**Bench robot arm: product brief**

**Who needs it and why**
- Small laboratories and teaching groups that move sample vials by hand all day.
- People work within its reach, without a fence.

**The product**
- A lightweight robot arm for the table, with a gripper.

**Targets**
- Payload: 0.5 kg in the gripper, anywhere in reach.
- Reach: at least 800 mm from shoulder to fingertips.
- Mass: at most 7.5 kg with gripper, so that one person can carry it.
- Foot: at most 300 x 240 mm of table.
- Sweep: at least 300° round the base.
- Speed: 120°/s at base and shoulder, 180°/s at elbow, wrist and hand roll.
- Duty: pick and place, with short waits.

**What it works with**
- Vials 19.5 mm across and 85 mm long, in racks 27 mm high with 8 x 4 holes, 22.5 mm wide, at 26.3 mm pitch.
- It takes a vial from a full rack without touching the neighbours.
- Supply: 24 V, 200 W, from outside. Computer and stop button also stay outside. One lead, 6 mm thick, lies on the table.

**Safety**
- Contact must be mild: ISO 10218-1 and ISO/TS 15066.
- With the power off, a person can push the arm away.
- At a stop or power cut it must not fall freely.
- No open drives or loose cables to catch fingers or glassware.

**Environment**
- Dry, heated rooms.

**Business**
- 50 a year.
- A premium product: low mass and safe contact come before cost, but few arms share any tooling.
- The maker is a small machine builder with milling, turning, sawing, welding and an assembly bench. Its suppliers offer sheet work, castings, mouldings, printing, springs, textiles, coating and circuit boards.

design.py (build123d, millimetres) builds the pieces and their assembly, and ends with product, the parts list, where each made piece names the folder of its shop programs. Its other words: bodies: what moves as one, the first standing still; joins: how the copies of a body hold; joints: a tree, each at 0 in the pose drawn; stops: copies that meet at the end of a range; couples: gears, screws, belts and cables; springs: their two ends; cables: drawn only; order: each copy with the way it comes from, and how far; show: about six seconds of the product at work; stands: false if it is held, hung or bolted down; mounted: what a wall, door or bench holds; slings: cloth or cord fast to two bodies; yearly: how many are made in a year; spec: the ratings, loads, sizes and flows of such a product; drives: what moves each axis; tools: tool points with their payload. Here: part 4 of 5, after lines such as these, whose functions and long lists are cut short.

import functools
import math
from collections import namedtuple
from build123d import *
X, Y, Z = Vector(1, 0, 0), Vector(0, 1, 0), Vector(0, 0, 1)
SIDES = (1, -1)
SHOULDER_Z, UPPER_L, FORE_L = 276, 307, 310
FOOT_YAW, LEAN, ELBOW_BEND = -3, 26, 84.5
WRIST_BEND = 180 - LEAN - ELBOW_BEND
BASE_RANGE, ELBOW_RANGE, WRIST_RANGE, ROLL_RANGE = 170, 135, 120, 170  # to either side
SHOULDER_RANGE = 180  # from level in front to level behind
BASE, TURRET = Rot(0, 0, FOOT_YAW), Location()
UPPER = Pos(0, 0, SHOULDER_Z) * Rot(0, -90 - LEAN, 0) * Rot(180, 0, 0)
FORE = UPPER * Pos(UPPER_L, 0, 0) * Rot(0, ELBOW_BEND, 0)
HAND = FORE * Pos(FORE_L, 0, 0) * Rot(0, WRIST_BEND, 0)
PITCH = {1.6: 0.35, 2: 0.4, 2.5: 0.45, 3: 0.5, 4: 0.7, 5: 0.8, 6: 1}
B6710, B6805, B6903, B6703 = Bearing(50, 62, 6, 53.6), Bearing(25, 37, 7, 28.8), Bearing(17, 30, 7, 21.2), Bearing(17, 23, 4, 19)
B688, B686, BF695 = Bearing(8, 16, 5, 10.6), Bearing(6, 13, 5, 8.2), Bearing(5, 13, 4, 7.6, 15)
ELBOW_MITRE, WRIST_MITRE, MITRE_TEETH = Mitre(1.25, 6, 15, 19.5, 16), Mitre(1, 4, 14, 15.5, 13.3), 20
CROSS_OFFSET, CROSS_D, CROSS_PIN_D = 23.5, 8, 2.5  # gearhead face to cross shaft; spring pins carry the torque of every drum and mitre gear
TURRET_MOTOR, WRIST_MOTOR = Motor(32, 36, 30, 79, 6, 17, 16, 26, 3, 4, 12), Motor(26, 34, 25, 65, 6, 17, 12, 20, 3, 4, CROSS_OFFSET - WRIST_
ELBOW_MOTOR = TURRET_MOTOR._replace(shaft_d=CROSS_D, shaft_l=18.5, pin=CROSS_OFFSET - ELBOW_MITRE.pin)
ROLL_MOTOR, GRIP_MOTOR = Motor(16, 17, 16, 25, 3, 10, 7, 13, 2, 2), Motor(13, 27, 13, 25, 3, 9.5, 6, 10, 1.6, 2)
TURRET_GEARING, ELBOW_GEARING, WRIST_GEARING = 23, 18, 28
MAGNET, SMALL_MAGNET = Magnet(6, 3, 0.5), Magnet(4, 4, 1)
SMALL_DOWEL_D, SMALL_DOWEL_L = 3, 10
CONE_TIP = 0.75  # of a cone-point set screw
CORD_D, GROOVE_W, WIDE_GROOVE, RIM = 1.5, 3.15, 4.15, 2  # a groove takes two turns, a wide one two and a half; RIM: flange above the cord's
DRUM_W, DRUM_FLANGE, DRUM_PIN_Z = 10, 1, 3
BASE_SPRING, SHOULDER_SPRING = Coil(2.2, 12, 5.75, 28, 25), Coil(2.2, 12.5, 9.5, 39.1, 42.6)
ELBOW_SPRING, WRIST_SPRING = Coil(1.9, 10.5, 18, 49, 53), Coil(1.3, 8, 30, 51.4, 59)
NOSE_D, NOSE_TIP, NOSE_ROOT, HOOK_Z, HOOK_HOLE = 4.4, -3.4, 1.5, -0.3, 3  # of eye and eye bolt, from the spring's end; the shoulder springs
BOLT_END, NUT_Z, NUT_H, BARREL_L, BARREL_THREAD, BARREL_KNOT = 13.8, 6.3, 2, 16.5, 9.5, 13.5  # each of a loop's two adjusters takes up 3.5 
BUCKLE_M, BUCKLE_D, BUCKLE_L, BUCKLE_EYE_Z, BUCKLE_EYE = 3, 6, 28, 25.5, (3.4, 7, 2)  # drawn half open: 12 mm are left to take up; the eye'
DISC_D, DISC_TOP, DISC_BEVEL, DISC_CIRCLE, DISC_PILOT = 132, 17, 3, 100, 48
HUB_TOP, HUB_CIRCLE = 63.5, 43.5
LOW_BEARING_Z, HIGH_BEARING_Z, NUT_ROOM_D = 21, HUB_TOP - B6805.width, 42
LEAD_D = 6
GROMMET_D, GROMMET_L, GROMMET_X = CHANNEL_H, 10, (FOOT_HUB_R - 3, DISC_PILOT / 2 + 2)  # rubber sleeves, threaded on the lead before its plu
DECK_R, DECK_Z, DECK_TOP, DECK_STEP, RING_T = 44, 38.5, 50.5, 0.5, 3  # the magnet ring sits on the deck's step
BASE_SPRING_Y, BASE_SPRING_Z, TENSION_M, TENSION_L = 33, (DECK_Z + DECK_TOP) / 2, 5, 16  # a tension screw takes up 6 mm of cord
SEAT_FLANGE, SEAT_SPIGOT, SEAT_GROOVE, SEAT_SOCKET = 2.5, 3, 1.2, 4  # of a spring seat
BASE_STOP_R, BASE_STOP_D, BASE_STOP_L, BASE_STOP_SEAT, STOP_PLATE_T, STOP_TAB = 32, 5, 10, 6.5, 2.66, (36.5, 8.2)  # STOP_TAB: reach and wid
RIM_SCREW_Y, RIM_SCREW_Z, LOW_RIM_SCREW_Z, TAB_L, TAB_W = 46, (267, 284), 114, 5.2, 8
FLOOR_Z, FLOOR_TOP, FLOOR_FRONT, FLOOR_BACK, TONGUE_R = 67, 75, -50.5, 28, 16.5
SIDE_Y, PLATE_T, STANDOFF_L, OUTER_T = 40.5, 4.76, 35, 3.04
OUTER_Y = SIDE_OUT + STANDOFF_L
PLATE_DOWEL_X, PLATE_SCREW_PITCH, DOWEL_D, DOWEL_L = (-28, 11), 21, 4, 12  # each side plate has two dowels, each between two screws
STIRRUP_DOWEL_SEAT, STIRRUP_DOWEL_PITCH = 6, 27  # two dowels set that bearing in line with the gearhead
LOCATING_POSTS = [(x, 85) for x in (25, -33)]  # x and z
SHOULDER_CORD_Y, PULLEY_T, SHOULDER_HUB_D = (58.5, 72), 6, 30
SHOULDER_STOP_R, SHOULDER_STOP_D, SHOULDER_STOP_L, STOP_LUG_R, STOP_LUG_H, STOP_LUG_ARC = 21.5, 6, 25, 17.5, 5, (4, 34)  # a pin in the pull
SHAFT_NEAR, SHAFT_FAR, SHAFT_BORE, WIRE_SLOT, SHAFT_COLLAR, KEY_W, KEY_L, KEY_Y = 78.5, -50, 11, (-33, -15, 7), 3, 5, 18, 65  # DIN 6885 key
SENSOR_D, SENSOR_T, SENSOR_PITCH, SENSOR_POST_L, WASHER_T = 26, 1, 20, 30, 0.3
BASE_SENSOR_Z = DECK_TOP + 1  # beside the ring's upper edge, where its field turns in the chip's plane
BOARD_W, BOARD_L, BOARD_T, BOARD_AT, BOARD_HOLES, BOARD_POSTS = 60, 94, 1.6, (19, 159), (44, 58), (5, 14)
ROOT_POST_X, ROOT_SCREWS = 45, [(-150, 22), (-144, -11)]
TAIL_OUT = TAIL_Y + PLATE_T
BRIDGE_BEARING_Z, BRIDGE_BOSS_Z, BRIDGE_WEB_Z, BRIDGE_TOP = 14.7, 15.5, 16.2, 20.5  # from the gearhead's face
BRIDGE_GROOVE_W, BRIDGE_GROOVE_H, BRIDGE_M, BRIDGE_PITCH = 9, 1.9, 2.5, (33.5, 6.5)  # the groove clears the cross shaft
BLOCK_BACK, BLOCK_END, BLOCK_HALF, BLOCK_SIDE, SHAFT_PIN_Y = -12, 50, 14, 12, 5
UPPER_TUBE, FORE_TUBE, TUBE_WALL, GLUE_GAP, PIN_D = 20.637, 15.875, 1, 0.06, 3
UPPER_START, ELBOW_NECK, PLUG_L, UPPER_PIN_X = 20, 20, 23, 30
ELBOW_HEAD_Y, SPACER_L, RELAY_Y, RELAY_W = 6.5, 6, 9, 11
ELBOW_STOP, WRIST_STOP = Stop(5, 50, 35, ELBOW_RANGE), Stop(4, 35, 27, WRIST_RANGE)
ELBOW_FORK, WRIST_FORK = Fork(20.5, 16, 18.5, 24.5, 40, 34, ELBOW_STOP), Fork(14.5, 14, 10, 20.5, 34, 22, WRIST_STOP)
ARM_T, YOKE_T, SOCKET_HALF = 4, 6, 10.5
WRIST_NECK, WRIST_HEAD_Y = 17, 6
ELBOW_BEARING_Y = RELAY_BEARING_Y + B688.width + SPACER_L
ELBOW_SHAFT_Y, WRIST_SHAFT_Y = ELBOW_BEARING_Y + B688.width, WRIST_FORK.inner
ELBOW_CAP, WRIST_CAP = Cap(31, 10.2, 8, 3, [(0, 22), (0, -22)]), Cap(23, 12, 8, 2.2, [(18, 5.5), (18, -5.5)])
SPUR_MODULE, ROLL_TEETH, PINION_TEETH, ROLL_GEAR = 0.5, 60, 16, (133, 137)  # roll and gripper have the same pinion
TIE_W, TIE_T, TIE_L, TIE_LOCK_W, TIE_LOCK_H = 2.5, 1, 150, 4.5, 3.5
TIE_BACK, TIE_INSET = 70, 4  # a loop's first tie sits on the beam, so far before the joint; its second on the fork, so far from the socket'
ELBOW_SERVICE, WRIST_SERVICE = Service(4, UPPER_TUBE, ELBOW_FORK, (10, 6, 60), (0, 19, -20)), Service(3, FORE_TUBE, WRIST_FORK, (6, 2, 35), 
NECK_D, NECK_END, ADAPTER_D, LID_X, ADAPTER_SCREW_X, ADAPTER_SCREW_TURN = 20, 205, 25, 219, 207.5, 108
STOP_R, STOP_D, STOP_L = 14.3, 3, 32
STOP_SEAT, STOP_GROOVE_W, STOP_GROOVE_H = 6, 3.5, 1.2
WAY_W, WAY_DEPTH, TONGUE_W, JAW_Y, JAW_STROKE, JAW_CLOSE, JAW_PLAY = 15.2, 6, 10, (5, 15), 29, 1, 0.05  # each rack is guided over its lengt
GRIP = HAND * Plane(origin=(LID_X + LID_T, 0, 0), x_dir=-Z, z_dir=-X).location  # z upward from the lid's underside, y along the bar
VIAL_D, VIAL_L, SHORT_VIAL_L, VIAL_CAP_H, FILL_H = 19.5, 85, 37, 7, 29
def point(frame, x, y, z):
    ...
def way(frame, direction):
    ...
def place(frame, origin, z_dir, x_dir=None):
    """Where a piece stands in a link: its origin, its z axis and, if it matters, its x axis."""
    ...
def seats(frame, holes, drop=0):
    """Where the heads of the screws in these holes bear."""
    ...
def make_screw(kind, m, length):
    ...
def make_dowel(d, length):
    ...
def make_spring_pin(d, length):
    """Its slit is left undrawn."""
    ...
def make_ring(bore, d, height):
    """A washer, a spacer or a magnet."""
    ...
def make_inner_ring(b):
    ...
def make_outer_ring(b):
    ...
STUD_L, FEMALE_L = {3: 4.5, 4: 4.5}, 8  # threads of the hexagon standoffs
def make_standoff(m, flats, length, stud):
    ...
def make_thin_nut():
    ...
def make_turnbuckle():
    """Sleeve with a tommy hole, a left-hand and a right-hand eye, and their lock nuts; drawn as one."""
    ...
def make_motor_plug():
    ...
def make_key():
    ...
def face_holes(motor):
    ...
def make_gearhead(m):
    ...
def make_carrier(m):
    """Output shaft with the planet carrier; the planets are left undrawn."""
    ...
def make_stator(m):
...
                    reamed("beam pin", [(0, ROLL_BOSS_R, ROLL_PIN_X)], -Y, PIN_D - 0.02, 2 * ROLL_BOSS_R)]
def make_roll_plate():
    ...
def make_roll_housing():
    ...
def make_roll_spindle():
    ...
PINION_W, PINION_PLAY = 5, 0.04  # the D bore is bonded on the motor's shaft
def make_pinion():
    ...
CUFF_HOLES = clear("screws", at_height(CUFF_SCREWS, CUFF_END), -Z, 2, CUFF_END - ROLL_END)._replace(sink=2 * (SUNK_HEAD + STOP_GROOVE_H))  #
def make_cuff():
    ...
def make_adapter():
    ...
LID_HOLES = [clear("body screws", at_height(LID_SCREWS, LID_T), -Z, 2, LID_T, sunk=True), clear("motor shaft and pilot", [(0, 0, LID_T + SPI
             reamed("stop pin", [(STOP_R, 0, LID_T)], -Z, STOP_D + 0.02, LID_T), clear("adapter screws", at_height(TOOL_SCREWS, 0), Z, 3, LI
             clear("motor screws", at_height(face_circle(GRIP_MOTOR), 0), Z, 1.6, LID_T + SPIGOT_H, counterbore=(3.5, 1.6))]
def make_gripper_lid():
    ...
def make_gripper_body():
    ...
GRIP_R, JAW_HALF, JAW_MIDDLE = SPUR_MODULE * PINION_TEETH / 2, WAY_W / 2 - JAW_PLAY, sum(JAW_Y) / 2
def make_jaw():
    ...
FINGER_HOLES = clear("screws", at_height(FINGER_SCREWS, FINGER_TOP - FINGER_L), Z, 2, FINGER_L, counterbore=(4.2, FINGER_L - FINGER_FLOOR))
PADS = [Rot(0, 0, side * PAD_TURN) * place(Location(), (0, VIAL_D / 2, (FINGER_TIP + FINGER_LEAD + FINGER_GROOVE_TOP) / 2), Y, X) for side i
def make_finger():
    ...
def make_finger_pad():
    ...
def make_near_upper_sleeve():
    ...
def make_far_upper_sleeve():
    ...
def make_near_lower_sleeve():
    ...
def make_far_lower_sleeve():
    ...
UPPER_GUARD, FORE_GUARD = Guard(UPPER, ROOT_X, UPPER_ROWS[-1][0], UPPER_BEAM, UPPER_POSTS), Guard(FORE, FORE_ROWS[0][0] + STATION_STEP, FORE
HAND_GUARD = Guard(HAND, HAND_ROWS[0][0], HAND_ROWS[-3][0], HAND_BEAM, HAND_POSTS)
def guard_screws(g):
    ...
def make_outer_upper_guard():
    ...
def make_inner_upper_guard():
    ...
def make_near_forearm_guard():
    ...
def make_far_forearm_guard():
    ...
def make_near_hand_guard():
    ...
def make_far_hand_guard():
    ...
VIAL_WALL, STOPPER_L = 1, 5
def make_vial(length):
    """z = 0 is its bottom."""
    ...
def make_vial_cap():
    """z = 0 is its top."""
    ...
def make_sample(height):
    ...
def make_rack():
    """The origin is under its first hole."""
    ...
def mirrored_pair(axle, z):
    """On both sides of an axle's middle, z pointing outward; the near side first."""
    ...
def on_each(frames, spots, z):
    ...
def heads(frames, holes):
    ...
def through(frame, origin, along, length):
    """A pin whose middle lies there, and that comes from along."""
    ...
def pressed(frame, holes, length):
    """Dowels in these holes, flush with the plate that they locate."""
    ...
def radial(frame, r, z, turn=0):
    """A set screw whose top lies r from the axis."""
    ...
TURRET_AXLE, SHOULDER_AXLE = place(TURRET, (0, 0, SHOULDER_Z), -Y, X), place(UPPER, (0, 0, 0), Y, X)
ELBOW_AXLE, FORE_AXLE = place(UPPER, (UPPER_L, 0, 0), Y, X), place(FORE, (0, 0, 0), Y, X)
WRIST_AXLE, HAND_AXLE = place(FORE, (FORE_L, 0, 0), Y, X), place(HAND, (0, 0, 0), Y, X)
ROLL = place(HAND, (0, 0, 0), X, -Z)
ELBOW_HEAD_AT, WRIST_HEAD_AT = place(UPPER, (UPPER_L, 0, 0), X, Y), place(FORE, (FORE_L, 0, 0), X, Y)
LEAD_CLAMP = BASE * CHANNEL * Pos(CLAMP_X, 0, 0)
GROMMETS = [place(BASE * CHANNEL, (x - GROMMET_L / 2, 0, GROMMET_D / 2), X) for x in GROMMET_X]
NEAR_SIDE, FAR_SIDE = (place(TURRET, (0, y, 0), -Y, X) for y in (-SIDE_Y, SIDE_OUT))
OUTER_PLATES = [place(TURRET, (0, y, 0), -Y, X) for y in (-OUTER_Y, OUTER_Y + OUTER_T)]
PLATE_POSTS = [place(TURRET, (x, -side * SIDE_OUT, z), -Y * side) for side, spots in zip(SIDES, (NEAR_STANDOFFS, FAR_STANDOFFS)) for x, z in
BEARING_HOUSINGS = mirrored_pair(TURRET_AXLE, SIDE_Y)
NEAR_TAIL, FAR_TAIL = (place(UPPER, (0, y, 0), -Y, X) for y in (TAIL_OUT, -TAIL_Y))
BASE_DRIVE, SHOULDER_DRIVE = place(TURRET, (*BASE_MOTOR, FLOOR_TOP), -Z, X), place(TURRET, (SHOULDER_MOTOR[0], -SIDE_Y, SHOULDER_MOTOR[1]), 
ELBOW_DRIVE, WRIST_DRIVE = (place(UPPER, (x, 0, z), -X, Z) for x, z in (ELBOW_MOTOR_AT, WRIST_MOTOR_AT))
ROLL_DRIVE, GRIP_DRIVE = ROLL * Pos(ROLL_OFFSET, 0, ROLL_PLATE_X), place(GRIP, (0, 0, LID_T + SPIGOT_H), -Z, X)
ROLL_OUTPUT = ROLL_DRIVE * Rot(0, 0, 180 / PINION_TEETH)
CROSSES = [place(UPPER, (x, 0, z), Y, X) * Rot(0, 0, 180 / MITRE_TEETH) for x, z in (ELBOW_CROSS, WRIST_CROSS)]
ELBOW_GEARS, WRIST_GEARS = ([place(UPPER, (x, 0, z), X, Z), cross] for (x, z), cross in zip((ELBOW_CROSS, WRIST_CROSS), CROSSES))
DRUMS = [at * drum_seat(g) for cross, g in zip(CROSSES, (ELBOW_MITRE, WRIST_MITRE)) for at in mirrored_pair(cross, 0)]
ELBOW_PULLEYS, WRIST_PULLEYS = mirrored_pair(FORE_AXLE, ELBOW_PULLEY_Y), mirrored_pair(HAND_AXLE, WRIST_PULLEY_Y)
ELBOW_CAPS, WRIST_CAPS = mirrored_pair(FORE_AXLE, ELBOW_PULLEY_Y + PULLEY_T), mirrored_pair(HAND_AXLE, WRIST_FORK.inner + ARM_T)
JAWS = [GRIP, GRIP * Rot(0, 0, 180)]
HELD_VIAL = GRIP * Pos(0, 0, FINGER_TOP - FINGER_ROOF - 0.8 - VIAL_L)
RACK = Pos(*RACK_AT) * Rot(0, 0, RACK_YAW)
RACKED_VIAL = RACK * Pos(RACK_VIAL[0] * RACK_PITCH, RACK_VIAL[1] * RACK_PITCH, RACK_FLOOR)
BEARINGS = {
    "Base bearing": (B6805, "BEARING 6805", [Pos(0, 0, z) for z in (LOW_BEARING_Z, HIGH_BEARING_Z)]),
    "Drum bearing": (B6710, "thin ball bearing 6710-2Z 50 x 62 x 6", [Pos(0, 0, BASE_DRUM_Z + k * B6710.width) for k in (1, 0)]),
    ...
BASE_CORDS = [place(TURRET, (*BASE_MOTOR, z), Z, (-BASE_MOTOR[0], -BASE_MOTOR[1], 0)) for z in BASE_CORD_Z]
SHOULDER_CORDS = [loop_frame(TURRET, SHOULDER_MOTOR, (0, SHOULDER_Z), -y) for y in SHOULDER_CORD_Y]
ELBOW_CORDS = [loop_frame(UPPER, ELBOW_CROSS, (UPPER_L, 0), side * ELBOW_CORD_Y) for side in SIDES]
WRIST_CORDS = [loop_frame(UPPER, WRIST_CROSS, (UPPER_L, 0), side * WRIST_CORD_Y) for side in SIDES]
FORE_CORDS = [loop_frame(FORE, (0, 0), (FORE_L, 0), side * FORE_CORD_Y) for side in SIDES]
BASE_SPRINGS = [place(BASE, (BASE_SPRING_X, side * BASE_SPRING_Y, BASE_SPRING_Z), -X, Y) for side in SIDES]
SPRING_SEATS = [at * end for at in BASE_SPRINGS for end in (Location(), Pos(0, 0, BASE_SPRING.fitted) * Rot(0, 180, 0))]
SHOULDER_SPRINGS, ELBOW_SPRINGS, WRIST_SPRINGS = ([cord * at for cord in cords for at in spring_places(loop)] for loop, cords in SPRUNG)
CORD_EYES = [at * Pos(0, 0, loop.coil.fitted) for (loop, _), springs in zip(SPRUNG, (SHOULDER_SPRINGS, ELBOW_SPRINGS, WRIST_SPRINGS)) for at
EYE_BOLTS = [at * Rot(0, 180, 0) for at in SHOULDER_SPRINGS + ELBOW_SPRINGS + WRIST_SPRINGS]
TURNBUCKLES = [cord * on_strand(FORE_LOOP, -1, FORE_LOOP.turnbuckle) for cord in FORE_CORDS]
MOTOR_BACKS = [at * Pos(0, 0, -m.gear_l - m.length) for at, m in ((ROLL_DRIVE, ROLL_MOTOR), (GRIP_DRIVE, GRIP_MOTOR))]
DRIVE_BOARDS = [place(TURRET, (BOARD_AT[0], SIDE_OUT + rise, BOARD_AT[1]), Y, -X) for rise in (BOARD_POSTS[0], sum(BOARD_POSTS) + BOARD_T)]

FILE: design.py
SENSOR_BOARDS = [place(TURRET, (0, SENSOR_POST_L - OUTER_Y, BASE_SENSOR_Z), Y, -X), place(TURRET, (0, -OUTER_Y - OUTER_T - WASHER_T - SENSOR_T, SHOULDER_Z), Y, X),
                 *(place(caps[0], (0, 0, c.board + SENSOR_T), -Z, Y) for caps, c in ((ELBOW_CAPS, ELBOW_CAP), (WRIST_CAPS, WRIST_CAP)))]
MAGNETS = [SHOULDER_AXLE * Pos(0, 0, SHAFT_NEAR - MAGNET.seat), ELBOW_AXLE * Pos(0, 0, ELBOW_SHAFT_Y)]

# Every screw in a metal thread is set with medium thread locker.
Fastener = namedtuple("Fastener", "standard m length places")
RIM_SEATS = [seat for heights in ((RIM_SCREW_Z[0], LOW_RIM_SCREW_Z), RIM_SCREW_Z[1:]) for side in SIDES for holes in rim_screws(heights, side) for seat in seats(TURRET, holes)]
FASTENERS = {
    "Disc screw": Fastener("ISO7380", 5, 14, seats(BASE, PEDESTAL_HOLES[0])),
    "Disc dowel": Fastener("ISO2338", DOWEL_D, DOWEL_L, on_each([BASE], DISC_DOWEL, DISC_TOP - DOWEL_L - 0.5)),
    "Lead clamp screw": Fastener("ISO10642", 2.5, 8, seats(LEAD_CLAMP, CLAMP_HOLES[0])),
    "Tension screw": Fastener("ISO4026", TENSION_M, TENSION_L, [at * Rot(0, 180, 0) * Pos(0, 0, SEAT_FLANGE - SEAT_SOCKET + TENSION_L) for at in SPRING_SEATS[1::2]]),
    "Stop plate screw": Fastener("ISO10642", 3, 8, seats(BASE * Pos(0, 0, HUB_TOP), STOP_PLATE_HOLES[0])),
    "Base stop pin": Fastener("ISO2338", BASE_STOP_D, BASE_STOP_L, [place(TURRET, (-BASE_STOP_R, 0, FLOOR_Z + BASE_STOP_SEAT), -Z)]),
    "End ring screw": Fastener("ISO7380", 3, 10, seats(Pos(0, 0, LOW_BEARING_Z), END_RING_HOLES[0])),
    "Stirrup screw": Fastener("ISO4762", 4, 16, seats(TURRET, FLOOR_HOLES[5])),
    "Stirrup dowel": Fastener("ISO2338", SMALL_DOWEL_D, SMALL_DOWEL_L, on_each([TURRET], STIRRUP_DOWELS, FLOOR_Z - STIRRUP_DOWEL_SEAT)),
    "Plate dowel": Fastener("ISO2338", DOWEL_D, DOWEL_L, [at for near in (True, False) for holes in plate_fixings(near)[::2] for at in pressed(TURRET, holes, DOWEL_L)]
                            + [at for holes in BLOCK_HOLES[-2:] for at in pressed(UPPER, holes, DOWEL_L)]),
    "Spindle screw": Fastener("ISO4762", 4, 10, seats(TURRET, SPINDLE_HOLES[0])),
    "Side plate screw": Fastener("ISO7380", 4, 12, seats(NEAR_SIDE, side_plate_holes(True)[0]) + seats(FAR_SIDE, side_plate_holes(False)[0])),
    "Gearhead screw": Fastener("ISO4762", 3, 10, seats(TURRET, FLOOR_HOLES[3]) + seats(NEAR_SIDE, side_plate_holes(True)[3]) + seats(ELBOW_DRIVE, bracket_holes(ELBOW_MOTOR)[1]) + seats(WRIST_DRIVE, bracket_holes(WRIST_MOTOR)[1])),
    "Drum pin": Fastener("ISO8752", CROSS_PIN_D, 20, [through(BASE_DRIVE, (0, 0, TURRET_MOTOR.pin), X, 20), *(through(at, (0, 0, DRUM_PIN_Z), X, 20) for at in DRUMS)]),
    "Hub pin": Fastener("ISO8752", CROSS_PIN_D, 14, [through(SHOULDER_DRIVE, (0, 0, TURRET_MOTOR.pin), X, 14),
                                                     *(through(at, (0, 0, g.pin), X, 14) for g, gears in ((ELBOW_MITRE, ELBOW_GEARS), (WRIST_MITRE, WRIST_GEARS)) for at in gears)]),
    "Hub set screw": Fastener("ISO4026", 4, 6, [radial(SHOULDER_AXLE, KEY_SEAT + KEY_W + 6, PULLEY_MIDDLE), ELBOW_HEAD_AT * Pos(0, 0, B688.bore / 2 + 6)]),
    "Small set screw": Fastener("ISO4026", 3, 4, [WRIST_HEAD_AT * Pos(0, 0, B686.bore / 2 + 4)]),
    "Adapter set screw": Fastener("ISO4027", 3, 5, [radial(ROLL, (B6703.bore - 3 + CONE_TIP) / 2 + 5, ADAPTER_SCREW_X, ADAPTER_SCREW_TURN)]),
    "Outer plate screw": Fastener("ISO7380", 4, 8, [at * Pos(0, 0, STANDOFF_L + OUTER_T) for at in PLATE_POSTS]),
    "Bearing housing screw": Fastener("ISO10642", 3, 8, heads(BEARING_HOUSINGS, SEAT_HOLES[0])),
    "Liner screw": Fastener("ISO10642", 3, 35, seats(TURRET, LINER_SCREWS)),
    "Rim screw": Fastener("TAPPING", 2.2, 6.5, RIM_SEATS),
    "Board screw": Fastener("ISO7380", 3, 6, on_each(DRIVE_BOARDS[1:], BOARD_SPOTS, BOARD_T)),
    "Base sensor screw": Fastener("ISO7045", 2, 6, on_each(SENSOR_BOARDS[:1], SENSOR_SPOTS, SENSOR_T) + seats(OUTER_PLATES[0], OUTER_HOLES[2])),
    "Shoulder sensor screw": Fastener("ISO7045", 2, 4, on_each([SENSOR_BOARDS[1] * Rot(180, 0, 0)], SENSOR_SPOTS, 0)),
    "Cap sensor screw": Fastener("TAPPING", 2.2, 6.5, on_each(SENSOR_BOARDS[2:], SENSOR_SPOTS, SENSOR_T)),
    "Bracket screw": Fastener("ISO10642", 3, 10, seats(NEAR_TAIL, tail_plate_holes(True)[0]) + seats(FAR_TAIL, tail_plate_holes(False)[0])),
    "Bridge screw": Fastener("ISO4762", BRIDGE_M, 20, on_each([ELBOW_DRIVE], BRIDGE_SCREWS, BRIDGE_TOP)),
    "Beam block screw": Fastener("ISO10642", 4, 12, seats(NEAR_TAIL, tail_plate_holes(True)[1]) + seats(FAR_TAIL, tail_plate_holes(False)[1])),
    "Shaft pin": Fastener("ISO2338", SHAFT_PIN_D, 28, [through(UPPER, (0, SHAFT_PIN_Y, 0), -Z, 28)]),
    "Root pin": Fastener("ISO2338", PIN_D, 28, [through(UPPER, (UPPER_PIN_X, 0, 0), Z, 28)]),
    "Beam pin": Fastener("ISO2338", PIN_D, 20, [through(link, (x, 0, 0), along, 20) for link, pins in ((FORE, FORE_BEAM.pins[:1]), (HAND, HAND_BEAM.pins)) for x, _, along in pins]),
    "Shoulder stop pin": Fastener("ISO8734", SHOULDER_STOP_D, SHOULDER_STOP_L, [SHOULDER_AXLE * Pos(-SHOULDER_STOP_R, 0, PULLEY_END - SHOULDER_STOP_L)]),
    "Elbow stop pin": Fastener("ISO8734", ELBOW_STOP.d, ELBOW_STOP.length, [through(UPPER, (UPPER_L - ELBOW_STOP.r, 0, 0), Y, ELBOW_STOP.length)]),
    "Wrist stop pin": Fastener("ISO8734", WRIST_STOP.d, WRIST_STOP.length, [through(FORE, (FORE_L - WRIST_STOP.r, 0, 0), Y, WRIST_STOP.length)]),
    "Root cover screw": Fastener("ISO10642", 2, 6, [seat for spot in ROOT_SCREWS for holes in root_screws(spot) for seat in seats(UPPER, holes)]),
    "Root post screw": Fastener("TAPPING", 2.9, 38, seats(UPPER, ROOT_POST_SCREW)),
    "Upper guard screw": Fastener("TAPPING", 2.9, 32, seats(UPPER, guard_screws(UPPER_GUARD))),
    "Guard screw": Fastener("TAPPING", 2.9, 25, seats(FORE, guard_screws(FORE_GUARD)) + seats(HAND, guard_screws(HAND_GUARD))),
    "Elbow pulley screw": Fastener("ISO10642", 3, 10, heads(ELBOW_PULLEYS, ELBOW_PULLEY_HOLES[0])),
    "Wrist pulley screw": Fastener("ISO10642", 3, 8, [seat for holes in fork_holes(WRIST_FORK) if holes.name == "pulley screws" for seat in seats(HAND, holes)]),
    "Wrist pulley dowel": Fastener("ISO2338", SMALL_DOWEL_D, SMALL_DOWEL_L, on_each(WRIST_PULLEYS, WRIST_DOWELS, PULLEY_T + ARM_T - SMALL_DOWEL_L)),
    "Cap screw": Fastener("ISO4762", 2.5, 5, heads(ELBOW_CAPS, cap_screws(ELBOW_CAP)) + heads(WRIST_CAPS, cap_screws(WRIST_CAP))),
    "Roll housing screw": Fastener("ISO10642", 3, 10, seats(ROLL, ROLL_PLATE_HOLES[2])),
    "Roll motor screw": Fastener("ISO10642", 2, 8, seats(ROLL, ROLL_PLATE_HOLES[3])),
    "Cuff screw": Fastener("ISO10642", 2, 6, seats(ROLL, CUFF_HOLES, STOP_GROOVE_H)),
    "Adapter screw": Fastener("ISO10642", 3, 8, seats(GRIP, LID_HOLES[3])),
    "Grip motor screw": Fastener("ISO7045", 1.6, 5, seats(GRIP, LID_HOLES[4])),
    "Stop pin": Fastener("ISO8734", STOP_D, STOP_L, [GRIP * Pos(STOP_R, 0, -STOP_SEAT)]),
    "Lid screw": Fastener("ISO10642", 2, 8, seats(GRIP, LID_HOLES[0])),
    "Finger screw": Fastener("ISO4762", 2, 8, heads(JAWS, FINGER_HOLES)),
}


def fitted(name):
    f = FASTENERS[name]
    make_one = {"ISO2338": make_dowel, "ISO8734": make_dowel, "ISO8752": make_spring_pin}.get(f.standard, functools.partial(make_screw, f.standard))
    return [at * make_one(f.m, f.length) for at in f.places]


def rings(name, make_one):
    bearing, _, places = BEARINGS[name]
    return [at * make_one(bearing) for at in places]


if __name__ == "__main__":
    assembly = Compound(children=[
        BASE * make_foot(),  # Foot-1
        LEAD_CLAMP * make_lead_clamp(),  # Lead clamp-1
        *[at * make_ring(LEAD_D, GROMMET_D, GROMMET_L) for at in GROMMETS],  # Lead grommet
        BASE * make_pedestal(),  # Pedestal-1
        BASE * make_base_drum(),  # Base drum-1
        BASE * make_lower_base_drum(),  # Lower base drum-1
        *[at * make_spring_seat() for at in SPRING_SEATS],  # Spring seat
        BASE * Pos(0, 0, HUB_TOP) * make_stop_plate(),  # Stop plate-1
        BASE * Pos(0, 0, RING_Z) * make_ring(2 * DECK_R, 2 * (DECK_R + RING_T), RING_T),  # Magnet ring-1
        TURRET * make_spindle(),  # Spindle-1
        Pos(0, 0, LOW_BEARING_Z + B6805.width) * make_base_spacer(),  # Base spacer-1
        Pos(0, 0, LOW_BEARING_Z) * make_end_ring(),  # End ring-1
        Pos(0, 0, LOW_BEARING_Z) * make_lead_bush(),  # Lead bush-1
        TURRET * make_floor(),  # Turret floor-1
        TURRET * make_stirrup(),  # Stirrup-1
        NEAR_SIDE * make_near_side_plate(),  # Near side plate-1
        FAR_SIDE * make_far_side_plate(),  # Far side plate-1
        *[at * make_standoff(4, 7, STANDOFF_L, STUD_L[4]) for at in PLATE_POSTS],  # Plate standoff
        *[at * make_locating_post() for at in on_each([NEAR_SIDE], LOCATING_POSTS, PLATE_T)],  # Locating post
        *[at * make_outer_plate() for at in OUTER_PLATES],  # Outer plate
        *[at * make_bearing_housing() for at in BEARING_HOUSINGS],  # Bearing housing
        TURRET * make_slot_liner(),  # Slot liner-1
        *[Rot(0, 0, turn) * make_liner_cap() for turn in (180, 0)],  # Liner cap
        TURRET * make_near_housing(),  # Near housing-1
        TURRET * make_far_housing(),  # Far housing-1
        *[at * make_drive_board() for at in DRIVE_BOARDS],  # Drive board
        *[at * make_standoff(3, 5.5, BOARD_POSTS[0], STUD_L[3]) for at in on_each(DRIVE_BOARDS[:1], BOARD_SPOTS, -BOARD_POSTS[0])],  # Short board standoff
        *[at * make_standoff(3, 5.5, BOARD_POSTS[1], STUD_L[3]) for at in on_each(DRIVE_BOARDS[:1], BOARD_SPOTS, BOARD_T)],  # Long board standoff

        *[at * make_sensor_board() for at in SENSOR_BOARDS],  # Sensor board
        *[at * make_standoff(2, 4, SENSOR_POST_L, 0) for at in on_each(SENSOR_BOARDS[:1], SENSOR_SPOTS, -SENSOR_POST_L)],  # Sensor standoff
        *[at * make_ring(2.2, 5, WASHER_T) for at in on_each(SENSOR_BOARDS[1:2], SENSOR_SPOTS, SENSOR_T)],  # Sensor washer
        *[at * make_ring(0, MAGNET.d, MAGNET.height) for at in MAGNETS],  # Sensor magnet
        WRIST_AXLE * Pos(0, 0, WRIST_SHAFT_Y - SMALL_MAGNET.seat) * make_ring(0, SMALL_MAGNET.d, SMALL_MAGNET.height),  # Small sensor magnet-1
        *[at * make_gearhead(TURRET_MOTOR) for at in (BASE_DRIVE, SHOULDER_DRIVE)],  # Turret gearhead
        *[at * make_carrier(TURRET_MOTOR) for at in (BASE_DRIVE, SHOULDER_DRIVE)],  # Turret carrier
        *[at * make_stator(TURRET_MOTOR) for at in (BASE_DRIVE, SHOULDER_DRIVE)],  # Turret stator
        *[at * make_armature(TURRET_MOTOR) for at in (BASE_DRIVE, SHOULDER_DRIVE)],  # Turret armature
        ELBOW_DRIVE * make_gearhead(ELBOW_MOTOR),  # Elbow gearhead-1
        ELBOW_DRIVE * make_carrier(ELBOW_MOTOR),  # Elbow carrier-1
        ELBOW_DRIVE * make_stator(ELBOW_MOTOR),  # Elbow stator-1
        ELBOW_DRIVE * make_armature(ELBOW_MOTOR),  # Elbow armature-1
        WRIST_DRIVE * make_gearhead(WRIST_MOTOR),  # Wrist gearhead-1
        WRIST_DRIVE * make_carrier(WRIST_MOTOR),  # Wrist carrier-1
        WRIST_DRIVE * make_stator(WRIST_MOTOR),  # Wrist stator-1
        WRIST_DRIVE * make_armature(WRIST_MOTOR),  # Wrist armature-1
        *[at * make_drum() for at in DRUMS],  # Motor drum
        BASE_DRIVE * make_base_winch(),  # Base winch-1
        SHOULDER_DRIVE * make_shoulder_drum(),  # Shoulder drum-1
        SHOULDER_AXLE * make_shoulder_shaft(),  # Shoulder shaft-1
        *[at * make_shoulder_spacer() for at in mirrored_pair(SHOULDER_AXLE, TAIL_OUT)],  # Shoulder spacer
        place(UPPER, (KEY_SEAT, KEY_Y, 0), X, Y) * make_key(),  # Key-1
        SHOULDER_AXLE * make_shoulder_pulley(),  # Shoulder pulley-1
        NEAR_TAIL * make_near_tail_plate(),  # Near tail plate-1
        FAR_TAIL * make_far_tail_plate(),  # Far tail plate-1
        ELBOW_DRIVE * make_elbow_bracket(),  # Elbow bracket-1
        WRIST_DRIVE * make_wrist_bracket(),  # Wrist bracket-1
        ELBOW_DRIVE * make_gear_bridge(),  # Gear bridge-1
        WRIST_GEARS[0] * make_gear_bush(),  # Gear bush-1
        CROSSES[0] * make_elbow_cross_shaft(),  # Elbow cross shaft-1
        CROSSES[1] * make_wrist_cross_shaft(),  # Wrist cross shaft-1
        *[at * make_mitre_gear(ELBOW_MITRE) for at in ELBOW_GEARS],  # Elbow mitre gear
        *[at * make_mitre_gear(WRIST_MITRE) for at in WRIST_GEARS],  # Wrist mitre gear
        UPPER * make_beam_block(),  # Beam block-1
        UPPER * make_upper_beam(),  # Upper beam-1
        ELBOW_HEAD_AT * make_elbow_head(),  # Elbow head-1
        UPPER * make_outer_root_cover(),  # Outer root cover-1
        UPPER * make_inner_root_cover(),  # Inner root cover-1
        UPPER * make_outer_upper_guard(),  # Outer upper guard-1
        UPPER * make_inner_upper_guard(),  # Inner upper guard-1
        ELBOW_AXLE * make_elbow_shaft(),  # Elbow shaft-1
        *[at * make_elbow_spacer() for at in mirrored_pair(ELBOW_AXLE, ELBOW_HEAD_Y) + mirrored_pair(ELBOW_AXLE, ELBOW_BEARING_Y - SPACER_L)[1:]],  # Elbow spacer
        *[at * make_relay_pulley() for at in mirrored_pair(ELBOW_AXLE, RELAY_Y)],  # Relay pulley
        *[at * make_elbow_pulley() for at in ELBOW_PULLEYS],  # Elbow pulley
        *[at * make_elbow_cap() for at in ELBOW_CAPS],  # Elbow cap
        FORE * make_elbow_fork(),  # Elbow fork-1
        FORE * make_forearm_beam(),  # Forearm beam-1
        WRIST_HEAD_AT * make_wrist_head(),  # Wrist head-1
        FORE * make_near_forearm_guard(),  # Near forearm guard-1
        FORE * make_far_forearm_guard(),  # Far forearm guard-1
        WRIST_AXLE * make_wrist_shaft(),  # Wrist shaft-1
        mirrored_pair(WRIST_AXLE, WRIST_HEAD_Y)[1] * make_wrist_spacer(),  # Wrist spacer-1
        *[at * make_wrist_pulley() for at in WRIST_PULLEYS],  # Wrist pulley
        *[at * make_wrist_cap() for at in WRIST_CAPS],  # Wrist cap
        HAND * make_wrist_fork(),  # Wrist fork-1
        HAND * make_hand_beam(),  # Hand beam-1
        *[place(HAND, (x, 0, 0), X * side, Z) * make_cable_bush() for x, side in zip((HAND_BEAM.start, HAND_BEAM.end), SIDES)],  # Cable bush
        place(HAND, (CONDUIT_START, 0, CONDUIT_Z), X) * make_ring(CONDUIT_BORE, CONDUIT_D, CONDUIT_L),  # Conduit-1
        HAND * make_near_hand_guard(),  # Near hand guard-1
        HAND * make_far_hand_guard(),  # Far hand guard-1
        ROLL * make_roll_plate(),  # Roll plate-1
        ROLL_DRIVE * make_small_case(ROLL_MOTOR),  # Roll motor-1
        ROLL_OUTPUT * make_small_shaft(ROLL_MOTOR),  # Roll motor shaft-1
        *[at * Pos(0, 0, motor.shaft_l - PINION_W) * make_pinion() for at, motor in ((ROLL_OUTPUT, ROLL_MOTOR), (GRIP_DRIVE, GRIP_MOTOR))],  # Pinion
        ROLL * make_roll_housing(),  # Roll housing-1
        ROLL * Rot(0, 0, ADAPTER_SCREW_TURN) * make_roll_spindle(),  # Roll spindle-1
        ROLL * make_cuff(),  # Cuff-1
        ROLL * make_adapter(),  # Adapter-1
        GRIP * make_gripper_lid(),  # Gripper lid-1
        GRIP * make_gripper_body(),  # Gripper body-1
        GRIP_DRIVE * make_small_case(GRIP_MOTOR),  # Grip motor-1
        GRIP_DRIVE * make_small_shaft(GRIP_MOTOR),  # Grip motor shaft-1
        *[at * make_jaw() for at in JAWS],  # Jaw
        *[at * make_finger() for at in JAWS],  # Finger
        *[jaw * at * make_finger_pad() for jaw in JAWS for at in PADS],  # Finger pad
        *[at * make_motor_plug() for at in MOTOR_BACKS],  # Motor plug
        UPPER * Pos(UPPER_L - TIE_BACK, 0, 0) * make_beam_tie(ELBOW_SERVICE),  # Upper arm cable tie-1
        FORE * Pos(fork_tie_x(ELBOW_SERVICE), 0, 0) * make_fork_tie(ELBOW_SERVICE),  # Elbow cable tie-1
        FORE * Pos(FORE_L - TIE_BACK, 0, 0) * make_beam_tie(WRIST_SERVICE),  # Forearm cable tie-1
        HAND * Pos(fork_tie_x(WRIST_SERVICE), 0, 0) * make_fork_tie(WRIST_SERVICE),  # Wrist cable tie-1
        UPPER * make_near_upper_sleeve(),  # Near upper sleeve-1
        UPPER * make_far_upper_sleeve(),  # Far upper sleeve-1
        HAND * make_near_lower_sleeve(),  # Near lower sleeve-1
        HAND * make_far_lower_sleeve(),  # Far lower sleeve-1
        *[at * make_cord(BASE_LOOP) for at in BASE_CORDS],  # Base cord
        *[at * make_cord(SHOULDER_LOOP) for at in SHOULDER_CORDS],  # Shoulder cord
        *[at * make_cord(ELBOW_LOOP) for at in ELBOW_CORDS],  # Elbow cord
        *[at * make_cord(WRIST_LOOP) for at in WRIST_CORDS],  # Wrist cord
        *[at * make_cord(FORE_LOOP) for at in FORE_CORDS],  # Forearm cord
        *[at * make_spring(BASE_SPRING) for at in BASE_SPRINGS],  # Base spring
        *[at * make_spring(SHOULDER_SPRING) for at in SHOULDER_SPRINGS],  # Shoulder spring
        *[at * make_spring(ELBOW_SPRING) for at in ELBOW_SPRINGS],  # Elbow spring
        *[at * make_spring(WRIST_SPRING) for at in WRIST_SPRINGS],  # Wrist spring
        *[at * make_cord_eye() for at in CORD_EYES],  # Cord eye
        *[at * make_eye_bolt() for at in EYE_BOLTS],  # Eye bolt
        *[at * Pos(0, 0, NUT_Z) * make_thin_nut() for at in EYE_BOLTS],  # Adjuster nut
        *[at * Pos(0, 0, BARREL_Z) * make_adjuster() for at in EYE_BOLTS],  # Adjuster
        *[at * make_turnbuckle() for at in TURNBUCKLES],  # Turnbuckle
        *rings("Drum bearing", make_inner_ring),  # Drum bearing inner
        *rings("Drum bearing", make_outer_ring),  # Drum bearing outer
        *rings("Base bearing", make_inner_ring),  # Base bearing inner
        *rings("Base bearing", make_outer_ring),  # Base bearing outer
        *rings("Shoulder bearing", make_inner_ring),  # Shoulder bearing inner
        *rings("Shoulder bearing", make_outer_ring),  # Shoulder bearing outer
        *rings("Flanged bearing", make_inner_ring),  # Flanged bearing inner
        *rings("Flanged bearing", make_outer_ring),  # Flanged bearing outer
        *rings("Bridge bearing", make_inner_ring),  # Bridge bearing inner
        *rings("Bridge bearing", make_outer_ring),  # Bridge bearing outer
        *rings("Elbow bearing", make_inner_ring),  # Elbow bearing inner
        *rings("Elbow bearing", make_outer_ring),  # Elbow bearing outer
        *rings("Wrist bearing", make_inner_ring),  # Wrist bearing inner
        *rings("Wrist bearing", make_outer_ring),  # Wrist bearing outer
        *rings("Roll bearing", make_inner_ring),  # Roll bearing inner
        *rings("Roll bearing", make_outer_ring),  # Roll bearing outer
        *fitted("Disc screw"),  # Disc screw
        *fitted("Disc dowel"),  # Disc dowel
        *fitted("Lead clamp screw"),  # Lead clamp screw
        *fitted("Tension screw"),  # Tension screw
        *fitted("Stop plate screw"),  # Stop plate screw
        *fitted("Base stop pin"),  # Base stop pin
        *fitted("End ring screw"),  # End ring screw
        *fitted("Stirrup screw"),  # Stirrup screw
        *fitted("Stirrup dowel"),  # Stirrup dowel
        *fitted("Plate dowel"),  # Plate dowel
        *fitted("Spindle screw"),  # Spindle screw
        *fitted("Side plate screw"),  # Side plate screw
        *fitted("Gearhead screw"),  # Gearhead screw
        *fitted("Drum pin"),  # Drum pin
        *fitted("Hub pin"),  # Hub pin
        *fitted("Hub set screw"),  # Hub set screw
        *fitted("Small set screw"),  # Small set screw
        *fitted("Adapter set screw"),  # Adapter set screw
        *fitted("Outer plate screw"),  # Outer plate screw
        *fitted("Bearing housing screw"),  # Bearing housing screw
        *fitted("Liner screw"),  # Liner screw
        *fitted("Rim screw"),  # Rim screw
        *fitted("Board screw"),  # Board screw
        *fitted("Base sensor screw"),  # Base sensor screw
        *fitted("Shoulder sensor screw"),  # Shoulder sensor screw
        *fitted("Cap sensor screw"),  # Cap sensor screw
        *fitted("Bracket screw"),  # Bracket screw
        *fitted("Bridge screw"),  # Bridge screw
        *fitted("Beam block screw"),  # Beam block screw
        *fitted("Shaft pin"),  # Shaft pin
        *fitted("Root pin"),  # Root pin
        *fitted("Beam pin"),  # Beam pin
        *fitted("Shoulder stop pin"),  # Shoulder stop pin
        *fitted("Elbow stop pin"),  # Elbow stop pin
        *fitted("Wrist stop pin"),  # Wrist stop pin
        *fitted("Root cover screw"),  # Root cover screw
        *fitted("Root post screw"),  # Root post screw
        *fitted("Upper guard screw"),  # Upper guard screw
        *fitted("Guard screw"),  # Guard screw
        *fitted("Elbow pulley screw"),  # Elbow pulley screw
        *fitted("Wrist pulley screw"),  # Wrist pulley screw
        *fitted("Wrist pulley dowel"),  # Wrist pulley dowel
        *fitted("Cap screw"),  # Cap screw
        *fitted("Roll housing screw"),  # Roll housing screw
        *fitted("Roll motor screw"),  # Roll motor screw
        *fitted("Cuff screw"),  # Cuff screw
        *fitted("Adapter screw"),  # Adapter screw
        *fitted("Grip motor screw"),  # Grip motor screw
        *fitted("Stop pin"),  # Stop pin
        *fitted("Lid screw"),  # Lid screw
        *fitted("Finger screw"),  # Finger screw
        HELD_VIAL * make_vial(VIAL_L),  # Vial-1
        RACKED_VIAL * make_vial(SHORT_VIAL_L),  # Short vial-1
        *[at * Pos(0, 0, length) * make_vial_cap() for at, length in ((HELD_VIAL, VIAL_L), (RACKED_VIAL, SHORT_VIAL_L))],  # Vial cap
        HELD_VIAL * make_sample(FILL_H),  # Sample-1
        RACKED_VIAL * make_sample(SHORT_VIAL_L - VIAL_CAP_H - STOPPER_L),  # Short sample-1
        RACK * make_rack(),  # Vial rack-1
    ])


# ================================================================ the product
def n(name, first=1, last=None):
    """Copies of a piece: one, or a run of them."""
    return [f"{name}-{k}" for k in range(first, (last or first) + 1)]


def one_each(*names):
    return [f"{name}-1" for name in names]


def every(*names):
    return [copy for name in names for copy in n(name, 1, len(FASTENERS[name].places))]


def both_rings(name, first, last=None):
    return n(f"{name} inner", first, last) + n(f"{name} outer", first, last)


def fittings(first, last):
    """Of a run of the travelling springs."""
    return [copy for name in ("Cord eye", "Eye bolt", "Adjuster nut", "Adjuster") for copy in n(name, first, last)]


def xyz(v):
    return [round(c, 4) for c in v]


def made(name, material, finish, **more):
    return {name: {"folder": name.lower().replace(" ", "_"), "material": material, "finish": finish, **more}}


def family(material, finish, *names, **more):
    return {name: entry for one in names for name, entry in made(one, material, finish, **more).items()}


def thread(male, d, start, end, pitch=None):
    return {"male": male, "d": d, "pitch": pitch or PITCH[d], "from": xyz(start), "to": xyz(end)}


def threads_of(holes):
    return [thread(False, holes.d, spot, Vector(spot) + holes.along * holes.depth) for spot in holes.spots]


def standoff(m, length, stud, grams):
    lower = thread(True, m, (0, 0, 0), (0, 0, -stud)) if stud else thread(False, m, (0, 0, 0), (0, 0, FEMALE_L))
    return {"bought": f"hexagon standoff M{m} x {length} " + ("male-female" if stud else "female-female"), "material": "aluminium", "finish": "aluminium", "grams": grams,
            "threads": [thread(False, m, (0, 0, length), (0, 0, length - min(FEMALE_L, length - 0.5))), lower]}


def gearmotor(name, motor, title, grams):
    parts = {f"{name} {part}": {"bought": title, "material": "steel", "finish": "black paint" if part == "stator" else "steel", "grams": g} for part, g in zip(("gearhead", "carrier", "stator", "armature"), grams)}
    parts[f"{name} gearhead"]["threads"] = threads_of(face_holes(motor))
    return parts


def small_gearmotor(name, motor, title, grams):
    return {name: {"bought": title, "material": "steel", "finish": "steel", "grams": grams, "threads": threads_of(face_holes(motor))}, f"{name} shaft": {"bought": title, "material": "steel", "finish": "steel", "grams": round(motor.shaft_d**2 / 9, 1)}}


ALLOY, STAINLESS, BRASS, ANTHRACITE, SLEEVE_GREY = "aluminium 6061-T6", "stainless steel 303", "brass C360", "#46484c paint", "#a4a9ae fabric"
TIES = {"Upper arm cable tie": "Upper beam", "Elbow cable tie": "Elbow fork", "Forearm cable tie": "Forearm beam", "Wrist cable tie": "Wrist fork"}
PIECES = {
    **made("Foot", ALLOY, "#3d424a paint"),
    **family(ALLOY, "aluminium", "Lead clamp", "Pedestal", "Stop plate", "Base spacer", "End ring", "Turret floor", "Stirrup", "Near side plate", "Far side plate", "Outer plate", "Bearing housing",
             "Motor drum", "Base winch", "Shoulder drum", "Shoulder spacer",
             "Shoulder pulley", "Near tail plate", "Far tail plate", "Elbow bracket", "Wrist bracket", "Gear bridge", "Beam block", "Upper beam", "Elbow head", "Elbow spacer", "Relay pulley", "Elbow pulley", "Elbow fork",
             "Forearm beam", "Wrist head", "Wrist spacer", "Wrist pulley", "Wrist fork", "Hand beam", "Roll plate", "Roll housing", "Adapter", "Gripper lid", "Gripper body"),
    **family("aluminium 7075-T6", "aluminium", "Base drum", "Lower base drum", "Spindle", "Shoulder shaft", "Elbow shaft", "Roll spindle", "Jaw"),
    **family("alloy steel 42CrMo4", "blackened steel", "Elbow cross shaft", "Wrist cross shaft", "Gear bush"),  # from bar that is sold quenched and tempered
    **family(STAINLESS, "stainless steel", "Wrist shaft", "Locating post"),
    **family(BRASS, "brass", "Pinion", "Cord eye", "Spring seat"),
    **made("Eye bolt", BRASS, "brass", threads=[thread(True, 4, (0, 0, NOSE_ROOT + 1.3), (0, 0, BOLT_END))]),
    **made("Adjuster", BRASS, "brass", threads=threads_of(BARREL_HOLES[0])),
    **made("Cuff", "acetal (POM)", "black plastic"),
    **family("PA12", ANTHRACITE, "Near housing", "Far housing"),
    **family("PA12", "#26272a paint", "Slot liner", "Liner cap", "Outer root cover", "Inner root cover"),
    **family("PA12", "white plastic", "Outer upper guard", "Inner upper guard", "Near forearm guard", "Far forearm guard", "Near hand guard", "Far hand guard", "Elbow cap", "Wrist cap", "Cable bush", "Lead bush"),
    **made("Finger", "PA12", "#77787a plastic"),
    **made("Finger pad", "rubber NBR", "black rubber"),
    **family("fabric", SLEEVE_GREY, "Near upper sleeve", "Far upper sleeve", "Near lower sleeve", "Far lower sleeve"),
    **family("spring steel", "steel", "Base spring", "Shoulder spring", "Elbow spring", "Wrist spring"),
    **family("FR4", "green plastic", "Drive board", "Sensor board"),
    **gearmotor("Turret", TURRET_MOTOR, f"coreless DC motor 30 mm 60 W, 40 mNm/A, run at 24 V, with planetary gearbox 32 mm {TURRET_GEARING}:1, cross-drilled shaft and encoder", (120, 42, 215, 55)),
    **gearmotor("Elbow", ELBOW_MOTOR, f"coreless DC motor 30 mm 60 W, 40 mNm/A, run at 24 V, with planetary gearbox 32 mm {ELBOW_GEARING}:1, reinforced output bearings (250 N radial), cross-drilled {ELBOW_MOTOR.shaft_d} mm shaft and encoder", (120, 42, 215, 55)),
    **gearmotor("Wrist", WRIST_MOTOR, f"coreless DC motor 25 mm 24 V 20 W with planetary gearbox 26 mm {WRIST_GEARING}:1, cross-drilled shaft and encoder", (62, 24, 110, 28)),
    **small_gearmotor("Roll motor", ROLL_MOTOR, "DC motor 16 mm 24 V 2 W with planetary gearbox 84:1 and encoder", 44),
    **small_gearmotor("Grip motor", GRIP_MOTOR, "DC motor 13 mm 24 V 1.5 W with planetary gearbox 275:1 and encoder", 35),
    **{f"{name} mitre gear": {"bought": f"case-hardened mitre gear module {g.module}, {MITRE_TEETH} teeth, bore {CROSS_D}, with cross hole", "material": "steel", "finish": "blackened steel", "grams": grams}
       for name, g, grams in (("Elbow", ELBOW_MITRE, 19), ("Wrist", WRIST_MITRE, 10))},
    "Key": {"bought": f"parallel key DIN 6885 A {KEY_W} x {KEY_W} x {KEY_L}", "material": "steel", "finish": "steel", "grams": 3},
    "Magnet ring": {"bought": "bonded magnet ring 88 x 94 x 3, 32 poles", "material": "neodymium", "finish": "black plastic", "grams": 15},
    **{name: {"bought": f"encoder magnet {m.d} x {m.height}, diametrically magnetised", "material": "neodymium", "finish": "steel", "grams": grams}
       for name, m, grams in (("Sensor magnet", MAGNET, 0.6), ("Small sensor magnet", SMALL_MAGNET, 0.4))},
    "Sensor washer": {"bought": "NYLON M2"},
    "Adjuster nut": {"bought": "ISO4035 M4"},
    "Turnbuckle": {"bought": f"turnbuckle M{BUCKLE_M}, eye and eye, left and right hand, with lock nuts", "material": "brass", "finish": "brass", "grams": 8},
    "Conduit": {"bought": f"PTFE tube {CONDUIT_D} x {CONDUIT_BORE}, {CONDUIT_L} long", "material": "PTFE", "finish": "white plastic", "grams": 1.2},
    "Lead grommet": {"bought": f"chloroprene cable sleeve {LEAD_D} x {GROMMET_D}, {GROMMET_L} long", "material": "rubber CR", "finish": "black rubber", "grams": 0.3},
    "Motor plug": {"bought": "keyed plug JST SHR-06V-S with crimp contacts", "material": "PA6", "finish": "white plastic", "grams": 0.2},
    **{name: {"bought": f"nylon cable tie {TIE_W} x {TIE_L}, for the {seat.lower()}", "material": "PA6", "finish": "black plastic", "grams": 0.3} for name, seat in TIES.items()},
    "Plate standoff": standoff(4, STANDOFF_L, STUD_L[4], 4),
    "Short board standoff": standoff(3, BOARD_POSTS[0], STUD_L[3], 0.4),
    "Long board standoff": standoff(3, BOARD_POSTS[1], STUD_L[3], 1),
    "Sensor standoff": standoff(2, SENSOR_POST_L, 0, 1),
    **{f"{name} cord": {"bought": f"braided polyethylene cord {CORD_D} mm, prestretched, for the {name.lower()}", "material": "HDPE", "finish": "white plastic", "grams": grams}
       for name, grams in (("Base", 1), ("Shoulder", 1.5), ("Elbow", 2), ("Wrist", 2), ("Forearm", 1.5))},
    **{f"{name} {ring}": {"bought": title, **({} if title.startswith("BEARING") else {"material": "steel", "finish": "steel", "grams": round(share * (b.d**2 - b.bore**2) * b.width / 210, 1)})}
       for name, (b, title, _) in BEARINGS.items() for ring, share in (("inner", 0.35), ("outer", 0.65))},
    **{name: {"bought": f"{f.standard} {'' if f.standard in ('TAPPING', 'ISO2338') else 'M'}{f.m}x{f.length}"} for name, f in FASTENERS.items()},
    "Vial": {"bought": f"sample vial {VIAL_D} x {VIAL_L}", "material": "glass", "finish": "clear", "grams": 12, "prop": True},
    "Short vial": {"bought": f"sample vial {VIAL_D} x {SHORT_VIAL_L}", "material": "glass", "finish": "clear", "grams": 7, "prop": True},
    "Vial cap": {"bought": "vial stopper", "material": "LDPE", "finish": "brass", "grams": 1, "prop": True},
    **{name: {"bought": f"{name.lower()} of granules", "material": "wood", "finish": "#4a2e18 plastic", "grams": 4, "prop": True} for name in ("Sample", "Short sample")},
    "Vial rack": {"bought": "vial rack 8 x 4", "material": "aluminium", "finish": "aluminium", "grams": 700, "prop": True},
}
PIECES["Disc screw"]["finish"] = "blackened steel"
PIECES.update({name: {"bought": f"{title} {f.m} x {f.length}", "material": "steel", "finish": "steel", "grams": round(share * f.m**2 * f.length / 162, 1)} for name, f in FASTENERS.items()
               for standard, title, share in (("ISO8734", "hardened dowel pin ISO 8734", 1), ("ISO8752", "spring pin ISO 8752", 0.6)) if f.standard == standard})
PIECES["Adapter set screw"] = {"bought": "cone-point set screw ISO 4027 M3 x 5", "material": "steel", "finish": "steel", "grams": 0.2, "threads": [thread(True, 3, (0, 0, 0), (0, 0, -3.9))]}

# Springs, eyes and adjusters travel with their cords, and are listed with the link that they run along
# The held vial is only gripped by the fingers, and is listed with the gripper
BODIES = {
    "base": one_each("Foot"),
    "turret": one_each("Spindle", "Base spacer", "End ring", "Lead bush", "Turret floor", "Stirrup", "Near side plate", "Far side plate", "Slot liner", "Near housing", "Far housing") + n("Base bearing inner", 1, 2)
    + n("Flanged bearing outer", 1) + n("Flanged bearing outer", 6) + n("Plate dowel", 1, 4)
    + n("Plate standoff", 1, 6) + n("Locating post", 1, 2) + n("Outer plate", 1, 2) + n("Bearing housing", 1, 2) + n("Shoulder bearing outer", 1, 2) + n("Liner cap", 1, 2) + n("Drive board", 1, 2) + n("Short board standoff", 1, 4)
    + n("Long board standoff", 1, 4) + n("Sensor board", 1, 2) + n("Sensor standoff", 1, 2) + n("Sensor washer", 1, 2) + n("Turret gearhead", 1, 2) + n("Turret stator", 1, 2) + n("Gearhead screw", 1, 8)
    + n("Base cord", 1, 2) + n("Shoulder cord", 1, 2) + n("Shoulder spring", 1, 4) + fittings(1, 4)
    + every("Base stop pin", "End ring screw", "Stirrup screw", "Stirrup dowel", "Spindle screw", "Side plate screw", "Outer plate screw", "Bearing housing screw", "Liner screw", "Rim screw", "Board screw", "Base sensor screw", "Shoulder sensor screw"),
    "upper arm": one_each("Shoulder shaft", "Key", "Shoulder pulley", "Near tail plate", "Far tail plate", "Elbow bracket", "Wrist bracket", "Gear bridge", "Bridge bearing outer", "Beam block", "Upper beam", "Elbow head", "Outer root cover", "Inner root cover",
                          "Outer upper guard", "Inner upper guard", "Elbow shaft", "Elbow gearhead", "Elbow stator", "Wrist gearhead", "Wrist stator", "Near upper sleeve", "Far upper sleeve", "Upper arm cable tie")
    + n("Shoulder spacer", 1, 2) + n("Shoulder bearing inner", 1, 2) + n("Flanged bearing outer", 2, 5) + n("Elbow bearing inner", 1, 4) + n("Elbow spacer", 1, 3) + n("Sensor magnet", 1, 2) + n("Gearhead screw", 9, 16)
    + n("Plate dowel", 5, 6) + n("Elbow cord", 1, 2) + n("Wrist cord", 1, 2) + n("Elbow spring", 1, 4) + n("Wrist spring", 1, 4) + fittings(5, 12)
    + every("Hub set screw", "Shoulder stop pin", "Elbow stop pin", "Bracket screw", "Bridge screw", "Beam block screw", "Shaft pin", "Root pin", "Root cover screw", "Root post screw", "Upper guard screw"),
    "forearm": one_each("Elbow fork", "Forearm beam", "Wrist head", "Near forearm guard", "Far forearm guard", "Wrist shaft", "Wrist spacer", "Small sensor magnet", "Elbow cable tie", "Forearm cable tie") + n("Elbow pulley", 1, 2) + n("Elbow bearing outer", 3, 4)
    + n("Elbow cap", 1, 2) + n("Sensor board", 3) + n("Cap sensor screw", 1, 2) + n("Cap screw", 1, 4) + n("Beam pin", 1) + n("Guard screw", 1, 2) + n("Wrist bearing inner", 1, 2)
    + n("Forearm cord", 1, 2) + n("Turnbuckle", 1, 2) + every("Small set screw", "Elbow pulley screw", "Wrist stop pin"),
    "hand": one_each("Wrist fork", "Hand beam", "Near hand guard", "Far hand guard", "Roll plate", "Roll motor", "Roll housing", "Cuff", "Conduit", "Motor plug", "Near lower sleeve", "Far lower sleeve", "Wrist cable tie") + n("Wrist pulley", 1, 2)
    + n("Wrist bearing outer", 1, 2) + n("Wrist cap", 1, 2) + n("Sensor board", 4) + n("Cap sensor screw", 3, 4) + n("Cap screw", 5, 8) + n("Beam pin", 2, 3) + n("Guard screw", 3, 4) + n("Roll bearing outer", 1, 2) + n("Cable bush", 1, 2)
    + every("Wrist pulley screw", "Wrist pulley dowel", "Roll housing screw", "Roll motor screw", "Cuff screw"),
    "gripper": one_each("Roll spindle", "Adapter", "Gripper lid", "Gripper body", "Grip motor", "Vial", "Vial cap", "Sample") + n("Roll bearing inner", 1, 2) + n("Motor plug", 2)
    + every("Adapter set screw", "Adapter screw", "Grip motor screw", "Stop pin", "Lid screw"),
    "near jaw": n("Jaw", 1) + n("Finger", 1) + n("Finger pad", 1, 2) + n("Finger screw", 1, 2),
    "far jaw": n("Jaw", 2) + n("Finger", 2) + n("Finger pad", 3, 4) + n("Finger screw", 3, 4),
    "base winch": one_each("Turret carrier", "Base winch", "Drum pin") + n("Flanged bearing inner", 6),
    "base rotor": n("Turret armature", 1),
    "shoulder winch": n("Turret carrier", 2) + one_each("Shoulder drum", "Hub pin", "Flanged bearing inner"),
    "shoulder rotor": n("Turret armature", 2),
    "elbow winch": n("Elbow cross shaft") + n("Elbow mitre gear", 2) + n("Hub pin", 3) + n("Motor drum", 1, 2) + n("Drum pin", 2, 3) + n("Flanged bearing inner", 2, 3),
    "elbow output": n("Elbow carrier") + n("Elbow mitre gear", 1) + n("Hub pin", 2) + n("Bridge bearing inner"),
    "elbow rotor": n("Elbow armature"),
    "wrist winch": n("Wrist cross shaft") + n("Wrist mitre gear", 2) + n("Hub pin", 5) + n("Motor drum", 3, 4) + n("Drum pin", 4, 5) + n("Flanged bearing inner", 4, 5),
    "wrist output": n("Wrist carrier") + n("Wrist mitre gear", 1) + n("Hub pin", 4) + n("Gear bush"),
    "wrist rotor": n("Wrist armature"),
    "near relay": n("Relay pulley", 1) + n("Elbow bearing outer", 1),
    "far relay": n("Relay pulley", 2) + n("Elbow bearing outer", 2),
    "roll output": n("Roll motor shaft") + n("Pinion", 1),
    "grip output": n("Grip motor shaft") + n("Pinion", 2),
}

def hinge(name, on, frame, moves=None, span=None, drawn=0):
    """About a frame's z axis."""
    limits = {"range": [span[0] - drawn, span[1] - drawn]} if span else {}
    return {"name": name, "type": "hinge", "on": on, "moves": moves or name, "at": xyz(frame.position), "axis": xyz(way(frame, Z)), **limits}


# Every axis ends at a stop pin, before any cord fitting or guard meets.
JOINTS = [
    hinge("base", "base", TURRET, "turret", (-BASE_RANGE, BASE_RANGE), -FOOT_YAW),
    {**hinge("shoulder", "turret", TURRET_AXLE * Rot(180, 0, 0), "upper arm", (0, SHOULDER_RANGE), 90 - LEAN), "after": {"elbow": -ELBOW_BEND, "wrist": -WRIST_BEND}},
    {**hinge("elbow", "upper arm", ELBOW_AXLE, "forearm", (-ELBOW_RANGE, ELBOW_RANGE), ELBOW_BEND), "after": {"wrist": -45 - WRIST_BEND}},
    hinge("wrist", "forearm", WRIST_AXLE, "hand", (-WRIST_RANGE, WRIST_RANGE), WRIST_BEND),
    hinge("roll", "hand", ROLL, "gripper", (-ROLL_RANGE, ROLL_RANGE)),
    *({"name": name, "type": "slide", "on": "gripper", "moves": body, "at": xyz(point(at, 0, JAW_MIDDLE, -WAY_DEPTH / 2)), "axis": xyz(way(at, Y)), "range": [-JAW_CLOSE, JAW_STROKE]}
      for name, body, at in zip(("grip", "far jaw"), ("near jaw", "far jaw"), JAWS)),
    hinge("base winch", "turret", BASE_DRIVE), hinge("base rotor", "turret", BASE_DRIVE), hinge("shoulder winch", "turret", SHOULDER_DRIVE), hinge("shoulder rotor", "turret", SHOULDER_DRIVE),
    hinge("elbow winch", "upper arm", CROSSES[0]), hinge("elbow output", "upper arm", ELBOW_DRIVE), hinge("elbow rotor", "upper arm", ELBOW_DRIVE),
    hinge("wrist winch", "upper arm", CROSSES[1]), hinge("wrist output", "upper arm", WRIST_DRIVE), hinge("wrist rotor", "upper arm", WRIST_DRIVE),
    hinge("near relay", "forearm", ELBOW_AXLE), hinge("far relay", "forearm", ELBOW_AXLE), hinge("roll output", "hand", ROLL_DRIVE), hinge("grip output", "gripper", GRIP_DRIVE),
]


def couple(follows, drive, follower, driver, **how):
    return {"follows": follows, "drive": drive, "between": [follower, driver], **how}


GRIP_LEAD = math.radians(GRIP_R)
COUPLES = [
    couple("base winch", "base", "Base winch-1", "Base drum-1", belt="Base cord-1"),
    couple("base rotor", "base winch", "Turret armature-1", "Turret carrier-1", ratio=TURRET_GEARING, unit=True),
    couple("shoulder winch", "shoulder", "Shoulder drum-1", "Shoulder pulley-1", belt="Shoulder cord-1"),
    couple("shoulder rotor", "shoulder winch", "Turret armature-2", "Turret carrier-2", ratio=TURRET_GEARING, unit=True),
    couple("elbow winch", "elbow", "Motor drum-1", "Elbow pulley-1", belt="Elbow cord-1"),
    couple("elbow output", "elbow winch", "Elbow mitre gear-1", "Elbow mitre gear-2", ratio=1),
    couple("elbow rotor", "elbow output", "Elbow armature-1", "Elbow carrier-1", ratio=ELBOW_GEARING, unit=True),
    couple("near relay", "wrist", "Relay pulley-1", "Wrist pulley-1", belt="Forearm cord-1"),
    couple("far relay", "wrist", "Relay pulley-2", "Wrist pulley-2", belt="Forearm cord-2"),
    couple("wrist winch", "near relay", "Motor drum-3", "Relay pulley-1", belt="Wrist cord-1"),
    couple("wrist output", "wrist winch", "Wrist mitre gear-1", "Wrist mitre gear-2", ratio=1),
    couple("wrist rotor", "wrist output", "Wrist armature-1", "Wrist carrier-1", ratio=WRIST_GEARING, unit=True),
    couple("roll output", "roll", "Pinion-1", "Roll spindle-1", ratio=-ROLL_TEETH / PINION_TEETH),
    couple("grip output", "grip", "Pinion-2", "Jaw-1", ratio=-1 / GRIP_LEAD),
    couple("far jaw", "grip output", "Jaw-2", "Pinion-2", ratio=-GRIP_LEAD),
]

# Rated is each motor's continuous output. Stretched out level with the full payload, shoulder, elbow and wrist are asked 9, 5.3 and 2 Nm, and the elbow
# 3.3 Nm with its forearm level and the hand plumb: over rated and under peak. The payload is for pick and place, not for holding out: the drive boards
# sum each motor's heat from its current, and have the load set down before a winding reaches 100 C.
DRIVES = [
    {"joint": "base", "by": ["Turret stator-1", "Turret armature-1"], "rated": 4.6, "peak": 12, "speed": 120},
    {"joint": "shoulder", "by": ["Turret stator-2", "Turret armature-2"], "rated": 5, "peak": 13, "speed": 120},
    {"joint": "elbow", "by": ["Elbow stator-1", "Elbow armature-1"], "rated": 2.9, "peak": 10.4, "speed": 180},
    {"joint": "wrist", "by": ["Wrist stator-1", "Wrist armature-1"], "rated": 1, "peak": 3, "speed": 180, "with": "elbow"},
    {"joint": "roll", "by": ["Roll motor-1", "Roll motor shaft-1"], "rated": 0.3, "peak": 0.6, "speed": 180},
    {"joint": "grip", "by": ["Grip motor-1", "Grip motor shaft-1"], "rated": 25, "peak": 35, "speed": 20},
]
